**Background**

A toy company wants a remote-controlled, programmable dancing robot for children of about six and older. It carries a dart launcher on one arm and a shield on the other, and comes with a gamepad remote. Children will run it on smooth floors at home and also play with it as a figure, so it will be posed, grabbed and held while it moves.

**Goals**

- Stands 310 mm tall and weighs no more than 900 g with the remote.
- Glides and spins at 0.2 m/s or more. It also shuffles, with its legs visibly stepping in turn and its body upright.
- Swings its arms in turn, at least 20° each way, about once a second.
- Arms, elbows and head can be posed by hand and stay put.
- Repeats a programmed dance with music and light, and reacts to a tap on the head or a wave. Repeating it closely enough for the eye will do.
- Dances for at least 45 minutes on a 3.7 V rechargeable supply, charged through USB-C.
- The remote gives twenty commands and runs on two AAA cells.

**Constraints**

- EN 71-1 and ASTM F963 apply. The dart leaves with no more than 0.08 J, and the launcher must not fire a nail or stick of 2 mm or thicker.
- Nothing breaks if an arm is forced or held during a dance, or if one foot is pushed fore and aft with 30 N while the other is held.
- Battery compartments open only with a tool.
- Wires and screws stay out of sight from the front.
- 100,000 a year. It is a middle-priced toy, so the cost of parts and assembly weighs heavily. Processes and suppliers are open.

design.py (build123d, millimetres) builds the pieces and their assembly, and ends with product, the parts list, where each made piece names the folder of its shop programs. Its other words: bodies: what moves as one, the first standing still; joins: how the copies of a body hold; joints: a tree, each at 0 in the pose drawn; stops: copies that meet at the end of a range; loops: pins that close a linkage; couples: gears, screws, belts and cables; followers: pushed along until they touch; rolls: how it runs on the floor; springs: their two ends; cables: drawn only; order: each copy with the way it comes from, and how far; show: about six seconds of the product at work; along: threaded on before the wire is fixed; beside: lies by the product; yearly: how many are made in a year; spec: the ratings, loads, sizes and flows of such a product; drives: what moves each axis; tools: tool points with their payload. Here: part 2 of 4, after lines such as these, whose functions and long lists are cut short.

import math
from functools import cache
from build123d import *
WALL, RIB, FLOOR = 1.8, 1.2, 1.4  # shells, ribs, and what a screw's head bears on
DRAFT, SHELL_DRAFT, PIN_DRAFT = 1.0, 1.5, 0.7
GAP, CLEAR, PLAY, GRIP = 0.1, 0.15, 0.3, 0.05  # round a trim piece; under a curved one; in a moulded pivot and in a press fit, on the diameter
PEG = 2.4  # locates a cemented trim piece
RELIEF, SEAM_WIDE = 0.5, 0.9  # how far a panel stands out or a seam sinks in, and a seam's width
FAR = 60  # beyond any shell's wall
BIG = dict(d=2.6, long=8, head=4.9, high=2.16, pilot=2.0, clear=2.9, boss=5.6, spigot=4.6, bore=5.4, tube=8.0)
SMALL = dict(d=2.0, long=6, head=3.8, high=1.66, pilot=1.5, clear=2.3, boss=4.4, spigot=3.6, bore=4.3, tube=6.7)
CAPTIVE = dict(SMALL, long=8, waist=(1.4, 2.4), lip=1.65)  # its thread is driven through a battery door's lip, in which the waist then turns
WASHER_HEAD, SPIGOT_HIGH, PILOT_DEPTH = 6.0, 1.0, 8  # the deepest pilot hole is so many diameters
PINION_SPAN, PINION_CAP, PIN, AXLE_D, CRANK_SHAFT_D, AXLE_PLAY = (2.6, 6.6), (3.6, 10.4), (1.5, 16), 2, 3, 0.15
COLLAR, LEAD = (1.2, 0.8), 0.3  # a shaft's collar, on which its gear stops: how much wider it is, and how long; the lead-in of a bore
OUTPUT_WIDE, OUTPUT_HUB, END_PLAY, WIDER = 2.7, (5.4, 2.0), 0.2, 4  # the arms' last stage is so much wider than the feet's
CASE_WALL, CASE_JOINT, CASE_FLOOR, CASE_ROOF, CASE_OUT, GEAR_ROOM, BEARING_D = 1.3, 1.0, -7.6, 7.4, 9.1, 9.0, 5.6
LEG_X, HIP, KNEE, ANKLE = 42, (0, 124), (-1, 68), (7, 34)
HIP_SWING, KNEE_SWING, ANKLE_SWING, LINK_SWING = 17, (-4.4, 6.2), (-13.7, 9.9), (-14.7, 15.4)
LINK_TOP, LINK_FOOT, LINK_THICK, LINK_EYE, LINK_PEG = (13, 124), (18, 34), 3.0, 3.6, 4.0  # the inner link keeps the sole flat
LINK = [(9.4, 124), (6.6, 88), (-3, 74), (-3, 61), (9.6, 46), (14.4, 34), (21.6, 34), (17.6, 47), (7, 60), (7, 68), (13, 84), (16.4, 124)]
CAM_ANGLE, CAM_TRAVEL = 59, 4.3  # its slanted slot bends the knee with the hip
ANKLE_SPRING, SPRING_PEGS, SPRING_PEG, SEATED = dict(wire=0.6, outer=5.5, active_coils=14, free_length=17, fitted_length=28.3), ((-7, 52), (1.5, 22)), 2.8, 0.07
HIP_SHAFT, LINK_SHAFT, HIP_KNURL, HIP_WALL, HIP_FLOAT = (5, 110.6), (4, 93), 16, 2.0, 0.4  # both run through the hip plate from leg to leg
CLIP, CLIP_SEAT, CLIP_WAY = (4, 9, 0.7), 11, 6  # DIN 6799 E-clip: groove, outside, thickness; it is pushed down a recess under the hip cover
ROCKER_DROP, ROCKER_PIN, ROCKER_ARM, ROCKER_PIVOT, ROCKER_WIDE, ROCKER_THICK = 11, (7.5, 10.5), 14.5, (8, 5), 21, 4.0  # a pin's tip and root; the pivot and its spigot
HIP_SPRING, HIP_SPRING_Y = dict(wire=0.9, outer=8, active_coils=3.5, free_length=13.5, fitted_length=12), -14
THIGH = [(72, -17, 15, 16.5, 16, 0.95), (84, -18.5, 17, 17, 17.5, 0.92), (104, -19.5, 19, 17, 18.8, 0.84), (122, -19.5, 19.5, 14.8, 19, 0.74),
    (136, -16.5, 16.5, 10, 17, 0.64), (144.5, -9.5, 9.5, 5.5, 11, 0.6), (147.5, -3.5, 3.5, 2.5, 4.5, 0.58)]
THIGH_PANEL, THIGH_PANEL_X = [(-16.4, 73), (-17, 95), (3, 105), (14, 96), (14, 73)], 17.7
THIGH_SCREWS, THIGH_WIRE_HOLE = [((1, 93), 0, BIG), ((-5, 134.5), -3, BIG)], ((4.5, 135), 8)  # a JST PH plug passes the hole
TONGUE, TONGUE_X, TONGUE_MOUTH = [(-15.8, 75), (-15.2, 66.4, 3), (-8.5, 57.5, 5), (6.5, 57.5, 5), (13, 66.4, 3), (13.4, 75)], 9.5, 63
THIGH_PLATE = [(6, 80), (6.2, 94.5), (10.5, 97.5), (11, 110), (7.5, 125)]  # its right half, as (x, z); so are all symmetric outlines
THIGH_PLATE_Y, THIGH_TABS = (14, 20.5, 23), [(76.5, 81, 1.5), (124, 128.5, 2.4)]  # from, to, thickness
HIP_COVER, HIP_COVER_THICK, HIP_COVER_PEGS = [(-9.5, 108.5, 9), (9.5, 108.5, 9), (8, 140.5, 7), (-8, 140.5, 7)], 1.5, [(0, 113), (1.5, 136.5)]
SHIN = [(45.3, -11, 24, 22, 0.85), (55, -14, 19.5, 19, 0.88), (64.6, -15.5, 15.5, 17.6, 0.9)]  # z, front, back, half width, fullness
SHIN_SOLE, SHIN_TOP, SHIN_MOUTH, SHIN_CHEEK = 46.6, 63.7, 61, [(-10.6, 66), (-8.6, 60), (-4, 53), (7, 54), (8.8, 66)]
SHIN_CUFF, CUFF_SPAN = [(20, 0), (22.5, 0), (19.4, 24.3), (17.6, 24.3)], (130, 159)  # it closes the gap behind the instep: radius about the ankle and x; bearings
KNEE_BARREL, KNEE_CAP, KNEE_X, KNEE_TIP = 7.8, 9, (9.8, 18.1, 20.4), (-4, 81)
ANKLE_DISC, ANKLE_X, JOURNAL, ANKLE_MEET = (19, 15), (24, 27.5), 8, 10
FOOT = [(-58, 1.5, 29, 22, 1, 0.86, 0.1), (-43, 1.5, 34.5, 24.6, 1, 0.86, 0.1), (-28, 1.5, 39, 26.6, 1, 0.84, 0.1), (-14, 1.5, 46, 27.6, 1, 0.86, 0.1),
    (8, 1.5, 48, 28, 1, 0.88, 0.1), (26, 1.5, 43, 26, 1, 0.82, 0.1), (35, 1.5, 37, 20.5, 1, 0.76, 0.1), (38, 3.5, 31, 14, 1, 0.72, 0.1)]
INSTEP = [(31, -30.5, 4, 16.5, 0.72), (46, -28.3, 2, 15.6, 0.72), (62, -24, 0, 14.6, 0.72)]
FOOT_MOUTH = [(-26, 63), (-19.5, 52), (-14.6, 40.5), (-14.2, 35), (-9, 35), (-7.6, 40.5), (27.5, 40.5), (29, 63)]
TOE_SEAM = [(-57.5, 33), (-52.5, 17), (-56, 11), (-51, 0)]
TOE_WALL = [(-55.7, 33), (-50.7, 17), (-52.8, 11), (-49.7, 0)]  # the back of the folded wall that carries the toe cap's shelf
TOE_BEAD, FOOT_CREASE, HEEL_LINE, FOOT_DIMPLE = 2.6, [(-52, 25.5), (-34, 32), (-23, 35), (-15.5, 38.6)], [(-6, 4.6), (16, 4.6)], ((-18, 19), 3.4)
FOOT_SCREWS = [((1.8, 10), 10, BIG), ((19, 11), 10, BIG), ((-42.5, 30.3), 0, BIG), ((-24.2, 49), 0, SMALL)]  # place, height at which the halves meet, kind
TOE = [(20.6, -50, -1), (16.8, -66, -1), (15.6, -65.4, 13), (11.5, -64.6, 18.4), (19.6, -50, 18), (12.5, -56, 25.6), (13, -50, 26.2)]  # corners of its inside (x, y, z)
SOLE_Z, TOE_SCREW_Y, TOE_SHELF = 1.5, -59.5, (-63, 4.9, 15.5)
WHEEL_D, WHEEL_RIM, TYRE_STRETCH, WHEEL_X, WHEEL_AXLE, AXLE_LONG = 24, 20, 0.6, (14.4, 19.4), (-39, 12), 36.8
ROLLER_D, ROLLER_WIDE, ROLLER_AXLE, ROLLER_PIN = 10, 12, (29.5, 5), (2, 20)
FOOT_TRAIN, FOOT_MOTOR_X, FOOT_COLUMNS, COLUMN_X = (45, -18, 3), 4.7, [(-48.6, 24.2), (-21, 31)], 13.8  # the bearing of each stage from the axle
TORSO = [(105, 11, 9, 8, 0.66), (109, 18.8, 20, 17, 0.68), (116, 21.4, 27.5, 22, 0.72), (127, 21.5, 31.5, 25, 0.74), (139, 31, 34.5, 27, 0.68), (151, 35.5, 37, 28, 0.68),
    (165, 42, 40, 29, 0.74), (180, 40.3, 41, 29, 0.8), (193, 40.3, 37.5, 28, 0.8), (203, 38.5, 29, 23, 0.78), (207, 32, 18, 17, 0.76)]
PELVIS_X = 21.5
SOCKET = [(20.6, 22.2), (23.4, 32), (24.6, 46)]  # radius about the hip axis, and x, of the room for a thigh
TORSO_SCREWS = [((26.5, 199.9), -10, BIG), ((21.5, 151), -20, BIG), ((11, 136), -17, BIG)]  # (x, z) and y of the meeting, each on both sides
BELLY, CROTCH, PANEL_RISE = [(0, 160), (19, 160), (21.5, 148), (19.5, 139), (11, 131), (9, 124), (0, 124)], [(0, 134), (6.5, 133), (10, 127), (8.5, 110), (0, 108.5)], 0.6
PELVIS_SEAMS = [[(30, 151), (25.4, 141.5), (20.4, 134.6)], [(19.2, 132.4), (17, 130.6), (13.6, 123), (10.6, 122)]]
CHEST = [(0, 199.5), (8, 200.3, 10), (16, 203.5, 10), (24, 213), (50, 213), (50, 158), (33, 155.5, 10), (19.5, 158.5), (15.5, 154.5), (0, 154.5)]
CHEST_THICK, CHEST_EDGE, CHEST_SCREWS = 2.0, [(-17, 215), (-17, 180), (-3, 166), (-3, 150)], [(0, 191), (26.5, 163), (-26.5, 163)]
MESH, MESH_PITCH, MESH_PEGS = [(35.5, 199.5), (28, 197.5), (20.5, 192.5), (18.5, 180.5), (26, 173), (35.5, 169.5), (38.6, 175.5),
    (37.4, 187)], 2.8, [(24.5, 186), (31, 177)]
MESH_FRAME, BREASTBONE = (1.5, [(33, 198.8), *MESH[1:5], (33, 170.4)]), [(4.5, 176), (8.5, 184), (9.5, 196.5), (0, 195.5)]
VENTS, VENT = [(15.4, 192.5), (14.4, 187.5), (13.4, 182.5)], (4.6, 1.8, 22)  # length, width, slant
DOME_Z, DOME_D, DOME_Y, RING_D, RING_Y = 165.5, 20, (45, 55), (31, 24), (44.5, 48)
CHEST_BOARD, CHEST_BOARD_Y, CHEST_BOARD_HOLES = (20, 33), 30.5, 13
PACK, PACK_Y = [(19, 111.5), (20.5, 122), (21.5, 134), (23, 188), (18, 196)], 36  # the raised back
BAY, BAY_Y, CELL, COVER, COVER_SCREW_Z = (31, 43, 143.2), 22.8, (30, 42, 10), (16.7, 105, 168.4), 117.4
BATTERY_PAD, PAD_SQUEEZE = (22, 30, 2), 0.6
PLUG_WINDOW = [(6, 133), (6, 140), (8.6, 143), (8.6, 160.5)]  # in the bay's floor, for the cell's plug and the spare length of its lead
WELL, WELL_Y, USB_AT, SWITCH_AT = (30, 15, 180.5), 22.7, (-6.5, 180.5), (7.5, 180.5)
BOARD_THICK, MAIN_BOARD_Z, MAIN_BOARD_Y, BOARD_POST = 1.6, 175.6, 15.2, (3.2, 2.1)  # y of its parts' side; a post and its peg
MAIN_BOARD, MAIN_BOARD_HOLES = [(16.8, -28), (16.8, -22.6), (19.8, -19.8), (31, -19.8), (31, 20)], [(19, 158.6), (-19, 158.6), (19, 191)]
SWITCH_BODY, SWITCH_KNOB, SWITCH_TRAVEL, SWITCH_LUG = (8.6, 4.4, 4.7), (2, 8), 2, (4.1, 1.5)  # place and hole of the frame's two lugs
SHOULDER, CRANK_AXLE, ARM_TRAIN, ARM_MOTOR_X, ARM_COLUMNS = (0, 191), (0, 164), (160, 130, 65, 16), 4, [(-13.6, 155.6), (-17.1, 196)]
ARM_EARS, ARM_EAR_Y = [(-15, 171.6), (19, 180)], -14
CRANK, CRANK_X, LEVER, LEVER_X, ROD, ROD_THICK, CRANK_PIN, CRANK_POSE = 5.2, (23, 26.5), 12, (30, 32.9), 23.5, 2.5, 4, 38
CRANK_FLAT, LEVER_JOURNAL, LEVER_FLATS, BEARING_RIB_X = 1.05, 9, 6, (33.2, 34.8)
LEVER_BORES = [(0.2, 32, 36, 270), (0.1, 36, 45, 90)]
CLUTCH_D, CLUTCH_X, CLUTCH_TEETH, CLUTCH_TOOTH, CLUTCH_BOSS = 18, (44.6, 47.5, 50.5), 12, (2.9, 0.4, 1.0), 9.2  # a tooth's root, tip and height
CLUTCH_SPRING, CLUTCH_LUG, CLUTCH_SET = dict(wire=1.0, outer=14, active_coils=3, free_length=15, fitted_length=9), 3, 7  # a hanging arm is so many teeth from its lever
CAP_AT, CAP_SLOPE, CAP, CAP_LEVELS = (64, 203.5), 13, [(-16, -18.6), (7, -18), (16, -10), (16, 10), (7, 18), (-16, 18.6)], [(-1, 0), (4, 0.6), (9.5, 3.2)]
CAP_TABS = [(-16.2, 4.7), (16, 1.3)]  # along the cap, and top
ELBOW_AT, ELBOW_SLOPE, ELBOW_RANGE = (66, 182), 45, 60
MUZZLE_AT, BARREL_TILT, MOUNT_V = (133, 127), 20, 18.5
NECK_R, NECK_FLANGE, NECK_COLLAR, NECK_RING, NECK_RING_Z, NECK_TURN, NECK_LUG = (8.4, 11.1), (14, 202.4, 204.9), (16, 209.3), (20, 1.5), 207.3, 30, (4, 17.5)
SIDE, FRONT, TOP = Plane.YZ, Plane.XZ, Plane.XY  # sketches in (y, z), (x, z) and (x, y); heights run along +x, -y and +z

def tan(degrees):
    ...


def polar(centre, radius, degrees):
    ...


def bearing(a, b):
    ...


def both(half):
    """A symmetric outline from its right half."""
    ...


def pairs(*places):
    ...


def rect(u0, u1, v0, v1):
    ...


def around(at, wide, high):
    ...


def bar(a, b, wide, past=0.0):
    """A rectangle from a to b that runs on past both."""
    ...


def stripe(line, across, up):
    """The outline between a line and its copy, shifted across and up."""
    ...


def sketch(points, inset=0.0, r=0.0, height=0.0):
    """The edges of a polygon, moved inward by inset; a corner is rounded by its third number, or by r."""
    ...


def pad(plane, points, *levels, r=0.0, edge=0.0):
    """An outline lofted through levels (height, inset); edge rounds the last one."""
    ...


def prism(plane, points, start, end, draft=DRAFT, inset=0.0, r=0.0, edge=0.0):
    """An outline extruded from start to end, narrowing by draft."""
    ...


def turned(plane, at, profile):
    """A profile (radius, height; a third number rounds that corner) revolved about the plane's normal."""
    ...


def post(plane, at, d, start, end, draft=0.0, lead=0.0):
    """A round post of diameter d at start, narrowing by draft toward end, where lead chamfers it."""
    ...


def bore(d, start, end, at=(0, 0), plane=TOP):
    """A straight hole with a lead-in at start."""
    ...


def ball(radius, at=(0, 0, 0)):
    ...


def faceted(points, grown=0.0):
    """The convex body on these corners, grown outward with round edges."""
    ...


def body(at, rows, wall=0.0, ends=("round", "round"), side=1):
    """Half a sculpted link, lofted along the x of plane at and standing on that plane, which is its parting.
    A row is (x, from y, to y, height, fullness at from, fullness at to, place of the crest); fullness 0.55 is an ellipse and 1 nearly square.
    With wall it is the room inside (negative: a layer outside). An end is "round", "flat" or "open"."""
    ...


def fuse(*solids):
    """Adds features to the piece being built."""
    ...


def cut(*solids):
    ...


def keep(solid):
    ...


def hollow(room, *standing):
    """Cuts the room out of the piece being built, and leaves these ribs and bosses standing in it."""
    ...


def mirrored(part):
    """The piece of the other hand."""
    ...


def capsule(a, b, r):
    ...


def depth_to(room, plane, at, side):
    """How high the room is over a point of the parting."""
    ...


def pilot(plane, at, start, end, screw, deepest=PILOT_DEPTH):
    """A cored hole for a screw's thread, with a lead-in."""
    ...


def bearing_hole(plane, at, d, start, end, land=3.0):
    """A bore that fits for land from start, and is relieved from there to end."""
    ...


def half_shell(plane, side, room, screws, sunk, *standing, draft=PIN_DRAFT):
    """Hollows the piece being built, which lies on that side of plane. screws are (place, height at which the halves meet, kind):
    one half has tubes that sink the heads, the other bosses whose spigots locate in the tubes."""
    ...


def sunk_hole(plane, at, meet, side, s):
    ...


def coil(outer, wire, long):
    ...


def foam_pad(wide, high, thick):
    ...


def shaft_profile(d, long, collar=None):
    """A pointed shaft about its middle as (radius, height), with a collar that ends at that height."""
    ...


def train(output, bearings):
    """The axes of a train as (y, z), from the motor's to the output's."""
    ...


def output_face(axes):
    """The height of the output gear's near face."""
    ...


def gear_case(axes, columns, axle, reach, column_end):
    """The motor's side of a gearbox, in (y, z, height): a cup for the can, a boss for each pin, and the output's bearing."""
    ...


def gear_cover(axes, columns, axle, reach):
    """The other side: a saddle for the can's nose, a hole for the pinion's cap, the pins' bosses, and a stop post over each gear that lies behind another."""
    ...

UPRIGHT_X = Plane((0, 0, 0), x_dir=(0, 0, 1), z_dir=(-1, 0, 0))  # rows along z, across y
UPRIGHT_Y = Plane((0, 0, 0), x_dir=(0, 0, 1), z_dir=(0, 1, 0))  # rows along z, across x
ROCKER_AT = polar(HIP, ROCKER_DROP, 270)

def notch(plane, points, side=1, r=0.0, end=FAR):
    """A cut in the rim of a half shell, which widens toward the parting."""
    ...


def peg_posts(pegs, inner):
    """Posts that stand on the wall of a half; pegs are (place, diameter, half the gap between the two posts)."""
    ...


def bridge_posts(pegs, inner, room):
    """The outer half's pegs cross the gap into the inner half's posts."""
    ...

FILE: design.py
@cache
def foot_half(inner):
    pegs = [(LINK_FOOT, LINK_PEG, LINK_THICK / 2 + PLAY), (SPRING_PEGS[1], SPRING_PEG, ANKLE_SPRING["outer"] / 2 + PLAY)]
    layer = lambda deep: body(SIDE, FOOT, deep, ("flat", "round"))
    with BuildPart() as p:
        bead = stripe([(y - 1, max(z, SOLE_Z + 2.5)) for y, z in TOE_SEAM], TOE_BEAD + 1, 0)
        fuse(layer(0), body(UPRIGHT_X, INSTEP, 0, ("flat", "flat"), -1), layer(-RELIEF) & prism(SIDE, bead, 0, FAR, PIN_DRAFT))
        marks = [prism(SIDE, stripe(line, 0, SEAM_WIDE), 12, FAR, -PIN_DRAFT) for line in (FOOT_CREASE, HEEL_LINE)] + [post(SIDE, *FOOT_DIMPLE, 20, FAR, -DRAFT)]
        cut(Compound(marks).cut(layer(RELIEF)))
        room = body(SIDE, FOOT, WALL, ("open", "round")).fuse(body(UPRIGHT_X, INSTEP, WALL, ("open", "open"), -1))
        seat = post(SIDE, ANKLE, 2 * (ANKLE_DISC[0] + WALL), ANKLE_X[0] - 0.3 - WALL + 0.1, FAR, -DRAFT)
        hub = post(SIDE, ANKLE, JOURNAL + 3.6, ANKLE_X[0] - 4.4, FAR, -DRAFT)
        toe_wall = prism(SIDE, [(-70, 0), (-70, 33), *TOE_WALL], 0, FAR, -0.52)
        roller_post = post(SIDE, ROLLER_AXLE, 4.4, ROLLER_WIDE / 2 + PLAY, FAR, -PIN_DRAFT)
        mounts = [turned(SIDE, at, [(0, COLUMN_X - 2.4), (1.8, COLUMN_X - 2.4), (2.09, COLUMN_X - 2), (2.12, COLUMN_X + GAP), (2.6, COLUMN_X + GAP), (3.1, FAR),
            (0, FAR)]) for at in FOOT_COLUMNS]
        half_shell(SIDE, 1, room, [(at, meet * (-1 if inner else 1), s) for at, meet, s in FOOT_SCREWS], inner, seat, hub, toe_wall, roller_post, *mounts,
            *peg_posts(pegs, inner), draft=DRAFT)
        cut(notch(SIDE, FOOT_MOUTH), prism(SIDE, [(-70, 33), *TOE_SEAM, (-70, 0)], -0.01, 30, -PIN_DRAFT),
            post(SIDE, ANKLE, 2 * ANKLE_DISC[0] + 0.6, ANKLE_X[0] - 0.3, FAR, -DRAFT))
        fuse(prism(SIDE, [(TOE_SHELF[0], SOLE_Z + 0.1), (-50.8, SOLE_Z + 0.1), (-52, TOE_SHELF[1]), TOE_SHELF[:2]], 0, TOE_SHELF[2], PIN_DRAFT))
        wheels = prism(SIDE, around((WHEEL_AXLE[0], 3), 21, 9), -0.01, WHEEL_X[1] + 0.8, 3.2)
        roller = notch(SIDE, around((ROLLER_AXLE[0], 2.4), ROLLER_D + 1.4, 4.6), end=ROLLER_WIDE / 2 + PLAY - 0.02)
        head = turned(TOP, (0, TOE_SCREW_Y), [(0, 0), (SMALL["bore"] / 2, 0), (SMALL["bore"] / 2, TOE_SHELF[1] - WALL - 0.06), (SMALL["clear"] / 2, TOE_SHELF[1] - WALL),
            (SMALL["clear"] / 2, 8), (0, 8)])
        cores = [post(SIDE, at, 2.0, COLUMN_X - 3, COLUMN_X + 3.5, PIN_DRAFT) for at in FOOT_COLUMNS]
        cut(wheels, roller, head, *cores, post(SIDE, polar(ANKLE, SEATED, 90), JOURNAL + 0.27, 10, FAR, -PIN_DRAFT),
            post(SIDE, ROLLER_AXLE, ROLLER_PIN[0] + 0.04, 0, ROLLER_PIN[1] / 2 + 0.2))
        bridge_posts(pegs, inner, room)
    return p.part


def make_left_foot_outer():
    return foot_half(False)


def make_right_foot_outer():
    return mirrored(foot_half(False))


def make_left_foot_inner():
    return mirrored(foot_half(True))


def make_right_foot_inner():
    return foot_half(True)


def toe_notch(reach=0.0):
    """The kink in the toe cap's rear edge, which a slide forms."""
    (y1, z1), (y2, z2), (y3, z3) = ((y - GAP * 1.5, z) for y, z in TOE_SEAM[1:])
    return prism(SIDE, [(y2, z2), (y3, z3), (y3 + 1 + reach, z3 - reach * tan(DRAFT)), (y3 + 1 + reach, z1 + 0.1 + reach * tan(DRAFT)), (y1 + 0.1, z1)], -30, 30, 0)


@cache
def toe_blank():
    corners = pairs(*TOE)
    with BuildPart() as p:
        fuse(faceted(corners, WALL))
        # Bumper
        fuse(pad(FRONT, both([(7.5, -1), (6.5, 13)]), (-TOE[1][1], 0), (WALL - TOE[1][1] + 0.5, 0.8)) & prism(SIDE, [(-60, -1), (-68.2, -1), (-67.8, 14), (-60, 14)],
            -10, 10, 0))
        hollow(faceted(corners).fuse(prism(TOP, both([(19, -49), (12, -52)]), -5, 24, 0)), post(TOP, (0, TOE_SCREW_Y), SMALL["boss"], TOE_SHELF[1], FAR, -PIN_DRAFT))
        keep(prism(SIDE, [(-80, SOLE_Z), (TOE_SEAM[3][0] - 1, SOLE_Z), *((y - GAP * 1.5, z) for y, z in TOE_SEAM[1::-1]), (-80, 33)], -30, 30, 0))
        cut(pilot(TOP, (0, TOE_SCREW_Y), TOE_SHELF[1], 21.5, SMALL))
        cut(*(prism(TOP, around((x, -62), 1.2, 12), 18, 40, -DRAFT).cut(faceted(corners, WALL - 0.5)) for x in (7, -7)))  # grooves
    return p.part


def make_toe_cap():
    with BuildPart() as p:
        add(toe_blank())
        cut(toe_notch())
    return p.part


@cache
def shin_half(inner):
    (barrel_x, cap_x, out_x), (disc_r, face_r), (disc_x, face_x) = KNEE_X, ANKLE_DISC, ANKLE_X
    pegs = [(SPRING_PEGS[0], SPRING_PEG, ANKLE_SPRING["outer"] / 2 + PLAY)]
    with BuildPart() as p:
        teardrop = [(*polar(KNEE, KNEE_CAP / math.cos(math.radians(30)), a), KNEE_CAP)
            for a in (165, 225, 285, 345)] + [(*polar(KNEE, KNEE_CAP / math.cos(math.radians(30)), 45), KNEE_CAP), (*KNEE_TIP, 2)]
        cone = turned(SIDE, ANKLE, [(0, 15), (disc_r + 0.2, 15), (disc_r, disc_x + 0.6), (face_r, face_x), (face_r - 1.4, face_x), (face_r - 1.9, face_x - 0.7),
            (0, face_x - 0.7)])
        fuse(body(UPRIGHT_X, SHIN, 0, ("flat", "flat"), -1), cone, prism(SIDE, SHIN_CHEEK, 14, cap_x + 0.6, r=1.5))
        sole = [(-30, 0), (40, 0), (40, SHIN_SOLE), (-6.6, SHIN_SOLE), (-8.6, SHIN[0][0] - 1.3), (-30, SHIN[0][0] - 1.3)]
        cut(notch(SIDE, sole, end=disc_x), notch(SIDE, rect(-20, 20, SHIN_TOP, 80)))
        fuse(turned(SIDE, ANKLE, SHIN_CUFF) & prism(SIDE, [ANKLE, *(polar(ANKLE, 30, way) for way in CUFF_SPAN)], 0, 30, -DRAFT))
        fuse(post(SIDE, KNEE, 2 * KNEE_BARREL, barrel_x, cap_x + 0.5, -PIN_DRAFT))
        fuse(pad(SIDE, teardrop, (cap_x, 0), (cap_x + 1, 0.02), (out_x, 2)))
        fuse(prism(SIDE, bar(polar(ANKLE, 13.4, 115), polar(ANKLE, 13.4, 295), 1.8), face_x - 1, face_x - 0.05))
        room = body(UPRIGHT_X, SHIN, WALL, ("open", "flat"),
            -1).fuse(prism(SIDE, [(*p[:2], 6.3 if p[1] > KNEE[1] else 0) for p in rect(KNEE[0] - 6.4, KNEE[0] + 6.4, 58, KNEE[1] + 6.4)], 0, cap_x - 1.8, PIN_DRAFT),
            post(SIDE, ANKLE, 2 * disc_r - 4, 0, disc_x + 0.9, DRAFT))
        gap, meet = LINK_THICK / 2 + PLAY, -ANKLE_MEET if inner else ANKLE_MEET
        hollow(room, *peg_posts(pegs, inner))
        bridge_posts(pegs, inner, room)
        cut(notch(SIDE, rect(-20, 20, SHIN_MOUTH, 70), end=barrel_x))
        fuse(post(SIDE, ANKLE, JOURNAL + 0.4, disc_x + 1.2, meet, PIN_DRAFT), post(SIDE, KNEE, JOURNAL, gap, cap_x - 1, -PIN_DRAFT))
        if inner:
            cut(sunk_hole(SIDE, ANKLE, meet, 1, BIG), sunk_hole(SIDE, KNEE, gap, 1, BIG))
        else:
            fuse(post(SIDE, ANKLE, BIG["spigot"], meet + 0.5, meet - SPIGOT_HIGH, DRAFT),
                turned(SIDE, KNEE, [(0, gap + 0.5), (BIG["boss"] / 2, gap + 0.5), (BIG["boss"] / 2 - 0.04, -gap), (BIG["spigot"] / 2, -gap),
                (BIG["spigot"] / 2, -gap - SPIGOT_HIGH), (0, -gap - SPIGOT_HIGH)]))
            cut(pilot(SIDE, ANKLE, meet - SPIGOT_HIGH, disc_x + 0.8, BIG), pilot(SIDE, KNEE, -gap - SPIGOT_HIGH, cap_x, BIG, 11),
                turned(SIDE, KNEE, [(4, out_x - 0.6), (5.4, out_x - 0.6), (5.6, out_x + 1), (3.8, out_x + 1)]))
    return p.part


def make_left_shin_outer():
    return shin_half(False)


def make_right_shin_outer():
    return mirrored(shin_half(False))


def make_left_shin_inner():
    return mirrored(shin_half(True))


def make_right_shin_inner():
    return shin_half(True)


@cache
def thigh_body(inner, wall=0.0):
    return body(UPRIGHT_X, [(z, front, back, widths[inner], full) for z, front, back, *widths, full in THIGH], wall, ("flat", "round"), -1)


def hip_skin(at):
    return depth_to(thigh_body(False), SIDE, at, 1)


@cache
def thigh_half(inner):
    tube, (tip, root), end = HIP_SHAFT[0] + 2 * HIP_WALL, ROCKER_PIN, LEG_X - ROCKER_ARM + 2.4
    recess = capsule(HIP, polar(HIP, CLIP_WAY, 90), CLIP[1] / 2 + 0.6)
    # The link shaft runs in this slot, whose ends are the hip's stops
    (y, z), r = polar((0, 0), math.dist(HIP, LINK_TOP), HIP_SWING), LINK_SHAFT[0] / 2
    slot = rect(y - r - 0.3, LINK_TOP[0] + r + 0.3, HIP[1] - z - r, HIP[1] + z + r)
    with BuildPart() as p:
        fuse(thigh_body(inner), prism(SIDE, TONGUE, 0, TONGUE_X))
        room = thigh_body(inner, WALL).fuse(prism(SIDE, [(y, z + 2 * (z > 70), *r) for y, z, *r in TONGUE], 0, TONGUE_X - WALL, DRAFT, WALL))
        collar = prism(SIDE, slot, LINK_THICK / 2 + PLAY, FAR, -DRAFT, -1.7, r)  # the two collars keep the link's eye in the middle
        if inner:
            fuse(post(SIDE, HIP, tube, 17, LEG_X - PELVIS_X - PLAY, DRAFT),
                turned(SIDE, ROCKER_AT, [(0, 17.6), (root / 2 + 0.05, 17.6), (root / 2, 20.4), (tip / 2 + 0.03, end - 4.6), (tip / 2 - 0.02, end - 0.5), (tip / 2 - 0.5, end), (0, end)]))
            brace = prism(SIDE, rect(0.5 - THIGH_PLATE_Y[0], 25, ROCKER_AT[1] - RIB / 2, ROCKER_AT[1] + RIB / 2), 9, FAR,
                -PIN_DRAFT).fuse(post(SIDE, ROCKER_AT, root - 1.4, 8.5, FAR, -PIN_DRAFT))
            hub = post(SIDE, HIP, tube - 0.4, 0, FAR, -0.52).fuse(brace, collar)
        else:
            fuse(pad(SIDE, THIGH_PANEL, (3, 0), (THIGH_PANEL_X - 3, 0.4), (THIGH_PANEL_X, 3.4), r=3.6))
            room = room.fuse(pad(SIDE, THIGH_PANEL, (3, WALL + 0.2), (THIGH_PANEL_X - 3.8, WALL + 0.6), (THIGH_PANEL_X - WALL, 4.4), r=4.8))
            hub = post(SIDE, HIP, tube - 0.4, 0, FAR, -0.52).fuse(prism(SIDE, recess, CLIP_SEAT - WALL, FAR, -DRAFT, -1.5),
                collar.cut(prism(SIDE, slot, 0, 30, DRAFT, -0.3, r)))
        dish = post(SIDE, KNEE, 2 * (KNEE_CAP + 0.5 + WALL), TONGUE_X - WALL - 0.02, FAR, -DRAFT)
        ledges = [prism(SIDE, rect(GAP - THIGH_PLATE_Y[0], 1.4 - THIGH_PLATE_Y[0], z0, z1), 0, 6,
            -PIN_DRAFT).fuse(prism(SIDE, rect(-25, 1.6 - THIGH_PLATE_Y[0], z0 - 0.2, z1 + 0.2), 3.7, FAR, -PIN_DRAFT)) for z0, z1, _ in THIGH_TABS]
        half_shell(SIDE, 1, room, [(at, meet * (-1 if inner else 1), s) for at, meet, s in THIGH_SCREWS], inner, dish, hub, *ledges)
        window = prism(FRONT, both(THIGH_PLATE), THIGH_PLATE_Y[0] - GAP, 30, 0, -GAP, 1.5)
        cut(window, post(SIDE, KNEE, 2 * (KNEE_CAP + 0.5), TONGUE_X - 0.02, FAR, -DRAFT), notch(SIDE, rect(-20, 20, 50, TONGUE_MOUTH), end=TONGUE_X - WALL - 0.02),
            post(SIDE, polar(KNEE, SEATED, 270), JOURNAL + 0.45, 0, FAR),
            bearing_hole(SIDE, polar(HIP, SEATED, 90), HIP_SHAFT[0] + 0.2, LEG_X - PELVIS_X if inner else CLIP_SEAT + 0.1, -1))
        cut(notch(SIDE, rect(KNEE[0], 20, 50, TONGUE_MOUTH + 3), end=LINK_THICK / 2 + 0.5))
        if inner:
            cut(prism(SIDE, slot, LINK_THICK / 2, FAR, -0.52, 0, r - 0.3), post(SIDE, *THIGH_WIRE_HOLE, 6, FAR, -PIN_DRAFT),
                post(SIDE, HIP, HIP_SHAFT[0] + 1.6, LEG_X - PELVIS_X - 0.1, LEG_X - PELVIS_X - 1.1, 45),
                turned(SIDE, ROCKER_AT, [(0, 8), (root / 2 - 2.2, 8), (root / 2 - 2.4, 19.5), (tip / 2 - 2, end - 5), (tip / 2 - 2.1, end - WALL), (0, end - WALL)]))
        else:
            cut(prism(SIDE, recess, CLIP_SEAT, FAR, -DRAFT), *(post(SIDE, at, PEG + 0.2, hip_skin(at) - 3.6, FAR) for at in HIP_COVER_PEGS))
    return p.part


def make_left_thigh_outer():
    return thigh_half(False)


def make_right_thigh_outer():
    return mirrored(thigh_half(False))


def make_left_thigh_inner():
    return mirrored(thigh_half(True))


def make_right_thigh_inner():
    return thigh_half(True)


def make_thigh_plate():
    back, shoulder, face = THIGH_PLATE_Y
    with BuildPart() as p:  # stands in a window between the thigh's halves, which trap its two tabs
        fuse(pad(FRONT, both(THIGH_PLATE), (back, 0), (shoulder, 0.1), (face, 2), r=1.5))
        cut(pad(FRONT, both(THIGH_PLATE), (back - 1, 1.5), (shoulder - 0.8, 1.6), (face - 1.6, 2.8), r=1.5))
        fuse(*(prism(FRONT, rect(-3.5, 3.5, z0, z1), back, back + thick) for z0, z1, thick in THIGH_TABS))
    return p.part


@cache
def make_left_hip_cover():
    with BuildPart() as p:  # hides the hip shaft's clip; its two pegs are cemented into the thigh
        fuse(thigh_body(False, -HIP_COVER_THICK))
        keep(prism(SIDE, HIP_COVER, 4, FAR, 2))
        cut(thigh_body(False, -CLEAR))
        fuse(*(post(SIDE, at, PEG, hip_skin(at) + 0.85, hip_skin(at) - 2, lead=LEAD) for at in HIP_COVER_PEGS))
    return p.part


def make_right_hip_cover():
    return mirrored(make_left_hip_cover())


def make_leg_link():
    with BuildPart() as p:
        with BuildSketch(SIDE):
            Polygon(*LINK, align=None)
            with Locations(LINK_TOP, LINK_FOOT):
                Circle(LINK_EYE + 0.05)
            with Locations(KNEE):
                SlotCenterToCenter(2 * CAM_TRAVEL, BIG["boss"] + 5.2, rotation=CAM_ANGLE)
                SlotCenterToCenter(2 * CAM_TRAVEL, BIG["boss"] + 0.2, rotation=CAM_ANGLE, mode=Mode.SUBTRACT)
            for at, d, slack in ((LINK_TOP, LINK_SHAFT[0], 270), (LINK_FOOT, LINK_PEG, 90)):
                with Locations(polar(at, SEATED, slack)):
                    Circle(d / 2 + 0.1, mode=Mode.SUBTRACT)
        extrude(amount=LINK_THICK / 2, both=True)
    return p.part


def make_ankle_spring():
    return coil(ANKLE_SPRING["outer"], ANKLE_SPRING["wire"], ANKLE_SPRING["fitted_length"])


def make_hip_spring():
    return coil(HIP_SPRING["outer"], HIP_SPRING["wire"], HIP_SPRING["fitted_length"])


def clip_grooves():
    """Where the hip shaft's grooves start and end; their outer flanks leave each thigh its float."""
    inside = LEG_X + CLIP_SEAT + HIP_FLOAT
    return [sorted((s * inside, s * (inside + CLIP[2] + 0.05))) for s in (1, -1)]


def make_hip_shaft():
    with BuildPart() as p:
        fuse(turned(TOP, (0, 0), shaft_profile(*HIP_SHAFT)))
        cut(*(turned(TOP, (0, 0), rect(CLIP[0] / 2, HIP_SHAFT[0], *groove)) for groove in clip_grooves()))
    return p.part


def make_link_shaft():
    with BuildPart() as p:
        fuse(turned(TOP, (0, 0), shaft_profile(*LINK_SHAFT)))
    return p.part


HIP_SEATS = [(HIP, HIP_SHAFT[0]), (LINK_TOP, LINK_SHAFT[0])]


def hip_tube(d, x):
    """The outer radius, at x, of the hip plate's tube for a shaft."""
    return d / 2 + HIP_WALL + (PELVIS_X - x) * tan(PIN_DRAFT)


def hip_plate_blank():
    (pivot, spigot), floor, end = ROCKER_PIVOT, TORSO[0][0] + WALL + 0.2, PELVIS_X + GAP
    with BuildPart() as p:  # two tubes for the shafts of the thighs and their links, and below them the rocker's pivot, cored from both sides
        for side in (1, -1):
            fuse(*(post(SIDE, at, 2 * hip_tube(d, 0), 0, side * end, PIN_DRAFT) for at, d in HIP_SEATS))
            fuse(prism(SIDE, bar(HIP, LINK_TOP, 3.2), 0, side * (PELVIS_X - 0.2), PIN_DRAFT))
        fuse(turned(TOP, (0, HIP[0]), [(0, HIP[1] - 3), (pivot / 2 + 0.4, HIP[1] - 3), (pivot / 2 + 0.4, ROCKER_AT[1] + ROCKER_THICK / 2 + 0.2),
            (pivot / 2, ROCKER_AT[1] + ROCKER_THICK / 2 + 0.2), (pivot / 2, floor + LEAD), (pivot / 2 - LEAD, floor), (spigot / 2, floor), (spigot / 2, TORSO[0][0] + 0.4),
            (0, TORSO[0][0] + 0.4)]))
        cut(*(prism(SIDE, rect(-1.5, 1.5, floor + 1.6, HIP[1] - 5.6), side, side * 6, -DRAFT, 0, 1) for side in (1, -1)))
        cut(*(turned(SIDE, at, [(r, side * x) for r, x in ((0, 1), (d / 2 - 0.4, 1), (d / 2 - 0.12, end - 0.6), (d / 2 + 0.5, end + 0.1), (0, end + 0.1))])
            for at, d in HIP_SEATS for side in (1, -1)))
    return p.part


def make_hip_plate():
    with BuildPart() as p:  # the cored holes are drilled through for the shafts
        add(hip_plate_blank())
        cut(*(post(SIDE, at, d - GRIP, -FAR, FAR) for at, d in HIP_SEATS))
    return p.part


def make_hip_rocker():
    tip, root, half, (near, far) = 2.4, ROCKER_ARM - 3.3, HIP_SPRING["fitted_length"] / 2, (HIP_SPRING_Y + s * HIP_SPRING["outer"] / 2 for s in (1, -1))
    tine = (ROCKER_PIN[0] + 0.4) / 2 + tip
    prong = [(half, near + 0.4), (half, far + 0.4), (half + 1.2, far + 0.4), (half + 3, -ROCKER_WIDE / 2 - 0.6)]
    with BuildPart() as p:  # its forks hold a pin of each thigh, so that one leg goes back as the other goes forward; two prongs hold the centring spring
        with BuildSketch():
            Polygon(*both([*prong, (root - 0.6, -ROCKER_WIDE / 2), (ROCKER_ARM + 0.6, 0.3 - tine - tip), (ROCKER_ARM + 0.6, tine + tip - 0.3), (root - 0.6, ROCKER_WIDE / 2)]), align=None)
            with GridLocations(2 * (root + 5), 1, 2, 1):
                RectangleRounded(10, ROCKER_PIN[0] + 1.1, 1, mode=Mode.SUBTRACT)
            with GridLocations(2 * ROCKER_ARM, 2 * tine, 2, 2):
                Circle(tip)
        extrude(amount=ROCKER_THICK / 2, both=True)
        fuse(post(TOP, (0, 0), ROCKER_PIVOT[0] + 3.8, 0, TORSO[0][0] + WALL + 0.4 - ROCKER_AT[1], DRAFT))
        bevel = [(ROCKER_ARM + 1.4, -ROCKER_THICK / 2 - 0.5), (ROCKER_ARM + 5, 1), (ROCKER_ARM + 5, -ROCKER_THICK)]  # the tines clear the pelvis
        cut(bore(ROCKER_PIVOT[0] + 0.2, ROCKER_THICK / 2, -10), turned(TOP, (0, 0), bevel) & prism(TOP, around((0, 0), FAR, ROCKER_WIDE), -5, 5, 0))
    return p.part


# ---------------------------------------------------------------- torso

ARM_AXES = train(CRANK_AXLE, ARM_TRAIN)
CRANK_COLLAR = ARM_MOTOR_X + output_face(ARM_AXES)


@cache
def chest(wall=0.0):
    return body(UPRIGHT_Y, [(z, -half, half, front, full) for z, half, front, _, full in TORSO], wall, side=-1)


def back(wall=0.0):
    return body(UPRIGHT_Y, [(z, -half, half, deep, full) for z, half, _, deep, full in TORSO], wall)


def torso_screws():
    return [((s * x, z), -y, kind) for (x, z), y, kind in TORSO_SCREWS for s in (1, -1)]


def hip_seat(x, clear, start, end):
    """The room for the hip plate's two tubes, at their size at x."""
    front, rear = (hip_tube(d, x) + clear for _, d in HIP_SEATS)
    taper = (front - rear) / math.dist(HIP, LINK_TOP)
    corners = lambda y, r, half: [(y, HIP[1] + s * half, r - 0.1) for s in (1, -1)]
    return prism(SIDE, corners(HIP[0] - front, front, front * (1 + taper)) + corners(LINK_TOP[0] + rear, rear, rear * (1 - taper))[::-1], start, end, 0)


def pelvis_ribs(side):
    """Two saddles grip the hip plate. In front they run on past the rocker as the stops of its spring, which a third rib cradles; a fourth ties the stops together."""
    x, z, r = HIP_SPRING["fitted_length"] / 2 - HIP_SPRING_Y * tan(0.52), ROCKER_AT[1], HIP_SPRING["outer"] / 2 + 0.2
    low, high, tip = z - ROCKER_THICK / 2 - PLAY, z + ROCKER_THICK / 2 + PLAY, HIP_SPRING_Y - r - 0.6
    rocker = prism(SIDE, [(1, high + 0.2), (tip, high), (tip, low), (HIP_SPRING_Y + r, low - 0.1), (HIP_SPRING_Y + r, 99), (1, 99)], -20, 20, 0)
    ribs = [prism(FRONT, rect(s * x, s * (x + RIB + 0.1), 100 if side > 0 else high + 0.4, HIP[1] + 7.5), 0, side * FAR, -0.52).cut(rocker, hip_seat(x, 0.02, -20, 20)) for s in (1, -1)]
    cradle = prism(SIDE, [(0, z - r - 0.2), (HIP_SPRING_Y - r, z - r, r - 0.1), (HIP_SPRING_Y - r, z + r, r - 0.1), (0, z + r + 0.2)], -5, 5, 0)
    tie = prism(FRONT, rect(-x - RIB / 2, x + RIB / 2, z + r + 2 - RIB, z + r + 2), -HIP_SPRING_Y - r, FAR, -PIN_DRAFT)
    return ribs + [prism(FRONT, rect(-RIB / 2, RIB / 2, 100, z + r + 2), -HIP_SPRING_Y - r, FAR, -PIN_DRAFT).cut(cradle), tie] * (side > 0)


def torso_half(side, room, *standing):
    """What both shells have: screws, the neck's collar, the shoulders' bearings, and the seats of hip plate and thighs. side is 1 in front."""
    collar = turned(TOP, (0, 0), [(0, NECK_FLANGE[2] + 0.4), (NECK_COLLAR[0], NECK_FLANGE[2] + 0.4), (NECK_COLLAR[0], NECK_COLLAR[1] - 1),
        (NECK_COLLAR[0] - 1, NECK_COLLAR[1] - 0.2), (0, NECK_COLLAR[1] + 0.6)])
    fuse(collar & prism(FRONT, rect(-30, 30, 200, 215), 0, side * 30, 0))
    ribs = [prism(FRONT, rect(s * BEARING_RIB_X[0], s * BEARING_RIB_X[1], SHOULDER[1] - 8, SHOULDER[1] + 8), 0, side * FAR, -PIN_DRAFT) for s in (1, -1)]
    half_shell(FRONT, side, room, torso_screws(), side < 0, *ribs, *pelvis_ribs(side), *standing)
    tip, root = (ROCKER_AT[1] - d / 2 - 0.5 for d in ROCKER_PIN)
    pin_way = [(ROCKER_ARM, tip + 0.1), (ROCKER_ARM + 2.2, tip), (PELVIS_X + 0.5, root - 0.1), (PELVIS_X + 0.5, HIP[1] - 2), (ROCKER_ARM, HIP[1] - 2)]
    hips = [solid for s in (1, -1) for solid in (hip_seat(13, GAP, s * 13, s * (PELVIS_X + 1)), notch(FRONT, [(s * x, z) for x, z in pin_way], side, end=9))]
    sockets = [turned(SIDE, HIP, [(0, s * 20), (SOCKET[0][0] - 0.6, s * 20), *((r, s * x) for r, x in SOCKET[1:]), (0, s * SOCKET[-1][1])]) for s in (1, -1)]
    cut(*(socket & prism(FRONT, rect(s * SOCKET[0][1], s * FAR, 90, 160), -side * 0.01, side * 30, PIN_DRAFT) for socket, s in zip(sockets, (1, -1))), *hips)
    cut(post(TOP, (0, 0), 2 * NECK_R[1] + PLAY, 200, 215), post(TOP, (0, 0), ROCKER_PIVOT[1] + 0.2, 100, 108),
        *(post(SIDE, polar(SHOULDER, SEATED, slack), LEVER_JOURNAL + play, s * start, s * end) for play, start, end, slack in LEVER_BORES for s in (1, -1)))


def chest_seat(at):
    """How far in front of the parting the face lies on which a boss of the chest plate lands."""
    return depth_to(chest(), FRONT, at, 1) - 5


def board_post(at):
    """A post with a peg for the main board, on a rib that fences the leads off from the cranks and rods. The lower ribs are the saddles of the crank shaft's bearings."""
    (x, z), (d, peg), seat, r = at, BOARD_POST, BOARD_THICK - MAIN_BOARD_Y, BEARING_D / 2
    foot, (y, axle) = depth_to(chest(), FRONT, at, 1), CRANK_AXLE
    rib = prism(FRONT, rect(x - RIB / 2, x + RIB / 2, *((z, axle + 5) if z < axle else (z - 4, z + 4))), seat + 1.2, foot + 3, -0.52)
    bearing_way = prism(SIDE, [(20, axle - r - 0.25), (y - r, axle - r, r - 0.05), (y - r, axle + r, r - 0.05), (20, axle + r + 0.25)], -30, 30, 0)
    stem = post(FRONT, at, d, seat, foot + 3, -0.52).fuse(rib.cut(bearing_way), post(FRONT, at, peg, seat + 0.5, -MAIN_BOARD_Y - 2, 0.52, 0.5))
    return stem & chest(WALL / 2).fuse(prism(FRONT, around(at, 8, 24), 1, -FAR, 0))

def make_torso_front():
    dome = (0, DOME_Z)
    with BuildPart() as p:
        fuse(chest(), chest(-PANEL_RISE) & prism(FRONT, both(BELLY), 10, FAR, 2).cut(prism(FRONT, both(CHEST), 0, FAR, 0, -0.5)),
            chest(-2 * PANEL_RISE) & prism(FRONT, both(CROTCH), 12, FAR, 2))
        cut(Compound([prism(FRONT, [(s * x, z) for x, z in stripe(line, 0, SEAM_WIDE * 1.6)], 5, FAR, -0.52) for line in PELVIS_SEAMS for s in (1, -1)]).cut(chest(RELIEF)))
        fuse(post(FRONT, dome, DOME_D + 2.8, 34, DOME_Y[0] - 0.1, DRAFT))
        cups = [post(FRONT, at, SMALL["tube"] + 0.4, chest_seat(at) - FLOOR, FAR, -DRAFT) for at in CHEST_SCREWS]
        lamp_holes = [(0, DOME_Z + s * CHEST_BOARD_HOLES) for s in (1, -1)]
        bosses = [post(FRONT, at, SMALL["boss"], CHEST_BOARD_Y, FAR, -DRAFT)
            for at in lamp_holes] + [post(FRONT, at, BIG["boss"], WALL - ARM_EAR_Y + 0.05, FAR, -PIN_DRAFT) for at in ARM_EARS]
        stop = polar((0, 0), math.hypot(*NECK_LUG), 270 + NECK_TURN + math.degrees(math.atan2(*NECK_LUG)))
        stops = [prism(FRONT, rect(s * stop[0], s * (stop[0] + 3), NECK_FLANGE[1], 210), -stop[1] - 2.2, FAR, -PIN_DRAFT) for s in (1, -1)]
        torso_half(1, chest(WALL), *cups, *bosses, *stops)
        fuse(*(board_post(at) for at in MAIN_BOARD_HOLES))
        cut(post(FRONT, dome, DOME_D - 1, 33, FAR, -DRAFT))
        cut(*(turned(FRONT, at, [(0, 20), (SMALL["clear"] / 2, 20), (SMALL["clear"] / 2, chest_seat(at)), (SMALL["boss"] / 2 + GAP, chest_seat(at)),
            (SMALL["boss"] / 2 + 0.7, FAR), (0, FAR)]) for at in CHEST_SCREWS))
        cut(*(pilot(FRONT, at, CHEST_BOARD_Y, CHEST_BOARD_Y + 5.1, SMALL) for at in lamp_holes), *(pilot(FRONT, at, WALL - ARM_EAR_Y + 0.05, 36, BIG) for at in ARM_EARS),
            *(post(FRONT, at, PEG + 0.16, 22, FAR) for at in pairs(*MESH_PEGS)))
    return p.part


def make_torso_back():
    bay, well, sill = around((0, BAY[2]), *BAY[:2]), around((0, WELL[2]), *WELL[:2]), PACK_Y - WALL
    with BuildPart() as p:
        fuse(back(), pad(FRONT, both(PACK), (-3, 0), (2 - PACK_Y, 0.5), (-PACK_Y, 2), r=4))
        room = back(WALL).fuse(pad(FRONT, both(PACK), (-2, WALL), (1.4 - sill, WALL + 0.5), (-sill, WALL + 1.4), r=4))
        tubs = [prism(FRONT, bay, 1.5 - BAY_Y, -FAR, -DRAFT, -1.5, 2), prism(FRONT, well, 1.5 - WELL_Y, -FAR, -3, -1.5, 3)]
        ledge = prism(FRONT, rect(-COVER[0] - 1.5, COVER[0] + 1.5, COVER[1], COVER[2] + 1.2), 1.5 - sill, -FAR, -DRAFT)
        bosses = [post(FRONT, at, SMALL["boss"], -MAIN_BOARD_Y, -FAR, -PIN_DRAFT)
            for at in MAIN_BOARD_HOLES] + [prism(FRONT, capsule((0, COVER_SCREW_Z), (0, COVER_SCREW_Z + 2), SMALL["boss"] / 2), 8.4 - sill, -FAR, -DRAFT)]
        torso_half(-1, room, *tubs, ledge, *bosses)
        cut(prism(FRONT, bay, -BAY_Y, -FAR, -DRAFT, 0, 1), prism(FRONT, well, -WELL_Y, -FAR, -3, 0, 2),
            prism(FRONT, rect(-COVER[0], COVER[0], *COVER[1:]), -sill, -FAR, -DRAFT))
        top = BAY[2] + BAY[1] / 2
        # For the cover's tab and the cell's plug
        cut(prism(FRONT, rect(-5, 5, top - 1.6, COVER[2] + 2.1), 3 - BAY_Y, -sill - GAP, 3.2, -0.7), prism(FRONT, both(PLUG_WINDOW), 3 - BAY_Y, -BAY_Y - 1, -DRAFT, 0, 1.5))
        # USB Type-C opening
        cut(prism(FRONT, around(USB_AT, 9.4, 3.8), 3 - WELL_Y, -FAR, 0, 0, 1.5),
            prism(FRONT, around(SWITCH_AT, SWITCH_KNOB[0] + SWITCH_TRAVEL + 0.8, SWITCH_KNOB[0] + 0.8), 3 - WELL_Y, -FAR, 0))
        cut(*(pilot(FRONT, at, -MAIN_BOARD_Y, -MAIN_BOARD_Y - 10, dict(pilot=BOARD_POST[1] + 0.2)) for at in MAIN_BOARD_HOLES),
            pilot(FRONT, (0, COVER_SCREW_Z), -sill, 7.2 - sill, CAPTIVE))
    return p.part


def make_battery_cover():
    sill = PACK_Y - WALL
    with BuildPart() as p:  # slides up until its tab lies behind the shell's wall; its screw lifts it as it is undone
        fuse(prism(FRONT, rect(-COVER[0], COVER[0], PACK[0][1] + 2, COVER[2]), -sill, -PACK_Y, DRAFT, GAP, 1.5))
        fuse(prism(FRONT, rect(-4.5, 4.5, COVER[2] - 1.6, COVER[2] + 1.8), -sill, -sill + 1.3))
        cut(post(FRONT, (0, COVER_SCREW_Z), CAPTIVE["lip"], -20, -FAR))
    return p.part


def make_battery():
    with BuildPart() as p:
        Box(*CELL, align=(Align.CENTER, Align.CENTER, Align.MIN))
        fillet(p.edges().filter_by(Axis.Y), 2)
    return p.part


def make_battery_pad():
    return foam_pad(*BATTERY_PAD)


def mesh_edge(rise, back):
    """The outer edge of a mesh panel as (y, z), on a layer over the chest and so far back."""
    return [(back - depth_to(chest(-rise), FRONT, at, 1), at[1]) for at in (*MESH[5:], MESH[0])]


def make_chest_plate():
    dome, (ring_d, face_d) = (0, DOME_Z), RING_D
    with BuildPart() as p:
        frames = [prism(FRONT, [(s * x, z) for x, z in MESH_FRAME[1]], 12, FAR, 2, -MESH_FRAME[0] - 0.7, 2) for s in (1, -1)]
        fuse(chest(-CHEST_THICK), Compound([*frames, prism(FRONT, both(BREASTBONE), 25, FAR, 2, 0, 1)]) & chest(-CHEST_THICK - RELIEF))
        keep(prism(FRONT, both(CHEST), 0, FAR, PIN_DRAFT))
        keep(prism(SIDE, [*CHEST_EDGE, (-FAR, 150), (-FAR, 215)], -FAR, FAR, 0))
        fuse(turned(FRONT, dome, [(0, 30), (ring_d / 2 + 0.3, 30), (ring_d / 2, RING_Y[0]), (face_d / 2 + 1.6, RING_Y[0] + 1.2), (face_d / 2, RING_Y[1]),
            (0, RING_Y[1])]))
        cut(chest(-CLEAR), chest(-PANEL_RISE - CLEAR) & prism(FRONT, rect(-17, 17, 140, CHEST[-1][1] - 0.1), 20, FAR, PIN_DRAFT))
        fuse(*(post(FRONT, at, SMALL["boss"], chest_seat(at), FAR, -DRAFT) & chest(-CHEST_THICK / 2) for at in CHEST_SCREWS))
        vents = [bar(*(polar((s * x, z), t * VENT[0] / 2, s * VENT[2]) for t in (1, -1)), VENT[1]) for x, z in VENTS for s in (1, -1)]
        cut(*(prism(FRONT, outline, 32, FAR, -DRAFT) for outline in vents), *(prism(FRONT, [(s * x, z) for x, z in MESH], 10, FAR, -PIN_DRAFT, 0, 2) for s in (1, -1)))
        lip = mesh_edge(CLEAR, -2.2)
        lips = [prism(SIDE, [(lip[0][0], 160), *lip, (lip[-1][0], 205), (-FAR, 205), (-FAR, 160)], s * 34, s * 45, 0) for s in (1, -1)]
        # Blunts the windows' outer lips
        cut(*(prism(FRONT, [(s * (x + 1.4), z) for x, z in MESH], 10, FAR, -PIN_DRAFT, 0.1, 2) & zone for zone, s in zip(lips, (1, -1))))
        cut(turned(FRONT, dome, [(0, 20), (DOME_D / 2 + 2.5, 20), (DOME_D / 2 + 2, DOME_Y[0] + 1.3), (DOME_D / 2 + GAP, DOME_Y[0] + 1.3),
            (DOME_D / 2 + GAP, FAR), (0, FAR)]))
        cut(*(pilot(FRONT, at, chest_seat(at), chest_seat(at) + 5.3, SMALL) for at in CHEST_SCREWS))
    return p.part


@cache
def make_left_mesh_panel():
    cell = MESH_PITCH / 2 - 0.62
    with BuildPart() as p:  # lies in the chest plate's window; its pegs are cemented into the shell
        fuse(chest(-1.45))
        keep(prism(FRONT, MESH, 10, FAR, PIN_DRAFT, GAP, 2))
        inside = Face(Wire(sketch(MESH, 1.9, 2)))
        spots = [(18 + MESH_PITCH * (i + j % 2 / 2), 168 + MESH_PITCH * 0.7 * j) for i in range(8) for j in range(17)]
        diamonds = [prism(FRONT, [(x + cell * 1.25, z), (x, z + cell * 1.75), (x - cell * 1.25, z), (x, z - cell * 1.75)], 10, FAR, 0)
            for x, z in spots if inside.is_inside((x, z, 0))]
        cut(Compound(diamonds).cut(chest(-1.15)))
        edge = mesh_edge(1.45, 0.4)
        cut(chest(-CLEAR), prism(SIDE, [(edge[0][0], 160), *edge, (edge[-1][0], 205), (0, 205), (0, 160)], 30, 45, 0))
        fuse(*(post(FRONT, at, PEG, depth_to(chest(), FRONT, at, 1) - 3.6, FAR) & chest(-0.6) for at in MESH_PEGS))
    return p.part


def make_right_mesh_panel():
    return mirrored(make_left_mesh_panel())


def make_chest_dome():
    r, high = DOME_D / 2, DOME_Y[1] - DOME_Y[0]
    with BuildPart() as p:
        fuse(ball(r, (0, 0, high - r - 0.3)) & post(TOP, (0, 0), DOME_D + 1, 0.6, high), post(TOP, (0, 0), DOME_D + 2.8, 0, 1.2))
        cut(ball(r - 1.2, (0, 0, high - r - 0.3)))
    return p.part


def bare_board(outline, holes, r=2.0):
    with BuildPart() as p:
        fuse(prism(TOP, outline, 0, BOARD_THICK, 0, 0, r))
        cut(*(post(TOP, at, 2.2, -1, 3) for at in holes))
    return p.part


def on_main_board(x, z):
    """A place on the torso as the main board's (x, y), which is seen from behind."""
    return (-x, z - MAIN_BOARD_Z)


def make_main_board():
    with BuildPart() as p:
        add(bare_board(both(MAIN_BOARD), [on_main_board(*at) for at in MAIN_BOARD_HOLES], 1.5))
        cut(*(post(TOP, on_main_board(SWITCH_AT[0] + s * SWITCH_LUG[0], SWITCH_AT[1]), SWITCH_LUG[1], -1, 3) for s in (1, -1)))
    return p.part


def make_chest_board():
    return bare_board(around((0, 0), *CHEST_BOARD), [(0, s * CHEST_BOARD_HOLES) for s in (1, -1)])


def make_power_switch():
    with BuildPart() as p:
        Box(*SWITCH_BODY, align=(Align.CENTER, Align.CENTER, Align.MIN))
        cut(prism(TOP, around((0, 0), SWITCH_KNOB[0] + SWITCH_TRAVEL, SWITCH_KNOB[0] + 0.1), 1, 10, 0))
    return p.part


def make_power_switch_knob():
    with BuildPart() as p:
        fuse(prism(TOP, around((0, 0), SWITCH_KNOB[0], SWITCH_KNOB[0]), 1.05, SWITCH_BODY[2] + SWITCH_KNOB[1], 0))
    return p.part


# ---------------------------------------------------------------- arm drive


def arm_ear(at, start):
    """A lug with an open slot, by which the gearbox is screwed to the front shell."""
    x, side = at[0] - ARM_MOTOR_X, math.copysign(1, at[0])
    lug = prism(TOP, rect(ARM_EAR_Y - WALL, ARM_EAR_Y, at[1] - 4, at[1] + 4), start, x + side * 3, PIN_DRAFT, -0.08)
    return lug.cut(prism(SIDE, capsule((at[1], x), (at[1], x + side * 10), BIG["clear"] / 2), -FAR, 0, 0))


def make_arm_gear_case():
    with BuildPart() as p:
        add(gear_case(ARM_AXES, ARM_COLUMNS, CRANK_SHAFT_D, CRANK_X[0] - END_PLAY + ARM_MOTOR_X, 6))
        fuse(arm_ear(ARM_EARS[0], 0.5 - CASE_OUT - WIDER))
    return p.part


def make_arm_gear_cover():
    with BuildPart() as p:
        add(gear_cover(ARM_AXES, ARM_COLUMNS, CRANK_SHAFT_D, CRANK_X[0] - END_PLAY - ARM_MOTOR_X))
        fuse(arm_ear(ARM_EARS[1], CASE_OUT - 0.5))
    return p.part


def make_crank_shaft():
    with BuildPart() as p:  # its two flats face opposite ways and set the arms' phase; each crank stops on the step at the end of its flat
        fuse(turned(TOP, (0, 0), shaft_profile(CRANK_SHAFT_D, 2 * CRANK_X[1], CRANK_COLLAR)))
        cut(*(prism(TOP, rect(s * CRANK_FLAT, s * 3, -3, 3), s * CRANK_X[0], s * FAR, 0) for s in (1, -1)))
    return p.part


def make_crank():
    thick = CRANK_X[1] - CRANK_X[0]
    with BuildPart() as p:
        fuse(prism(TOP, capsule((-0.5, 0), (CRANK, 0), 3.6), thick, 0), post(TOP, (CRANK, 0), CRANK_PIN, thick - 1, thick + ROD_THICK + 0.5))
        cut(bore(CRANK_SHAFT_D - GRIP, 0, 10) & prism(TOP, rect(-3, CRANK_FLAT, -3, 3), -1, 10, 0), pilot(TOP, (CRANK, 0), thick + ROD_THICK + 0.5, -1, SMALL))
    return p.part


def make_rod():
    with BuildPart() as p:
        with BuildSketch():
            with Locations((ROD / 2, 0)):
                Rectangle(ROD, 4)
            with Locations((0, 0), (ROD, 0)):
                Circle(CRANK_PIN / 2 + 1.6)
                Circle(CRANK_PIN / 2 + 0.1, mode=Mode.SUBTRACT)
        extrude(amount=ROD_THICK)
    return p.part


def flats(grown, start, end):
    """The end of the lever's journal, with its two flats."""
    return post(TOP, (0, 0), LEVER_JOURNAL - 0.4 + 2 * grown, start, end) & prism(TOP, around((0, 0), 20, LEVER_FLATS + 2 * grown), start, end, 0)


def make_shoulder_lever():
    inside, outside = LEVER_X
    with BuildPart() as p:  # heights are the robot's x
        fuse(post(TOP, (0, 0), LEVER_JOURNAL + 4, inside, outside), prism(TOP, capsule((3, 0), (LEVER, 0), 3.4), inside, outside, 0))
        fuse(post(TOP, (0, 0), LEVER_JOURNAL, outside, CLUTCH_X[0], 0.52), flats(0, CLUTCH_X[0], CLUTCH_X[1] - 0.2),
            post(TOP, (LEVER, 0), CRANK_PIN, inside + 1, inside - ROD_THICK - 0.9))
        cut(post(TOP, (0, 0), LEVER_JOURNAL - 3.6, inside - 1, 38, DRAFT), pilot(TOP, (0, 0), CLUTCH_X[1] - 0.2, 39.2, BIG),
            pilot(TOP, (LEVER, 0), inside - ROD_THICK - 0.9, outside + 1, SMALL))
    return p.part


def clutch_teeth(height, grown, inner, outer):
    root, tip, high = CLUTCH_TOOTH
    tooth = prism(SIDE, [(-root / 2 - grown, height - 0.01), (root / 2 + grown, height - 0.01), (tip / 2 + grown, height + high), (-tip / 2 - grown, height + high)],
        inner, outer, 0)
    return [Rot(0, 0, 360 * k / CLUTCH_TEETH) * tooth for k in range(CLUTCH_TEETH)]


def make_clutch_hub():
    back, face, _ = CLUTCH_X
    with BuildPart() as p:
        fuse(post(TOP, (0, 0), CLUTCH_D, back, face), post(TOP, (0, 0), CLUTCH_BOSS, face, face - 0.2 + FLOOR + 0.4, lead=0.3),
            *clutch_teeth(face, 0, CLUTCH_BOSS / 2 + 2.1, CLUTCH_D / 2 - 0.3))
        cut(flats(0.04, back - 1, face - 0.2), post(TOP, (0, 0), BIG["clear"], back, FAR))
    return p.part


def make_clutch_ring():
    _, face, seat = CLUTCH_X
    with BuildPart() as p:  # its lugs slide in the shoulder; a spigot centres the spring
        fuse(post(TOP, (0, 0), CLUTCH_D, seat, face + 0.03, DRAFT), prism(TOP, around((0, 0), CLUTCH_D + 5, CLUTCH_LUG), face + 1.2, seat, 0),
            post(TOP, (0, 0), CLUTCH_SPRING["outer"] - 2.3, seat, seat + 1.5))
        cut(post(TOP, (0, 0), CLUTCH_BOSS + PLAY, 0, FAR), *clutch_teeth(face + 0.03, 0.01, CLUTCH_BOSS / 2 + 1.35, CLUTCH_D / 2 + 1))
    return p.part


def make_clutch_spring():
    return coil(CLUTCH_SPRING["outer"], CLUTCH_SPRING["wire"], CLUTCH_SPRING["fitted_length"])


def crank_pin(turn):
    return polar(CRANK_AXLE, CRANK, turn)


def lever_turn(turn):
    """The lever's bearing at a bearing of its crank."""
    far = math.dist(SHOULDER, crank_pin(turn))
    return (bearing(SHOULDER, crank_pin(turn)) - math.degrees(math.acos((far**2 + LEVER**2 - ROD**2) / (2 * far * LEVER)))) % 360


# ---------------------------------------------------------------- arms
# The left arm's pieces are built as it hangs straight; side is 1 for a front half. The screws go in from behind.

ELBOW = Plane((ELBOW_AT[0], 0, ELBOW_AT[1]), x_dir=(0, 1, 0), z_dir=(math.cos(math.radians(ELBOW_SLOPE)), 0, -math.sin(math.radians(ELBOW_SLOPE))))
CAP_PLANE = Plane(Pos(CAP_AT[0], 0, CAP_AT[1]) * Rot(0, CAP_SLOPE, 0))


def on_elbow(along, across):
    """(x, z) of a place along the elbow's axis, and across it upward."""
    return polar(polar(ELBOW_AT, along, -ELBOW_SLOPE), across, 90 - ELBOW_SLOPE)


def elbow_rect(start, end, low, high):
    return [on_elbow(start, low), on_elbow(end, low), on_elbow(end, high), on_elbow(start, high)]


def on_mount(v, u):
    """(x, z) on the left arm of a place beside the barrel."""
    return polar(polar(MUZZLE_AT, u, 90 + BARREL_TILT), v, 180 + BARREL_TILT)


def mount_rect(v0, v1, u0, u1):
    return [on_mount(*p) for p in rect(v0, v1, u0, u1)]


def octagon(r):
    return [polar((0, 0), r, 45 * k) for k in range(8)]


def cap_tabs(grown=0.0):
    return [prism(CAP_PLANE, around((u, 0), 3, 6), CAP_LEVELS[0][0] - grown, top + grown, 0 if grown else DRAFT, -grown) for u, top in CAP_TABS]
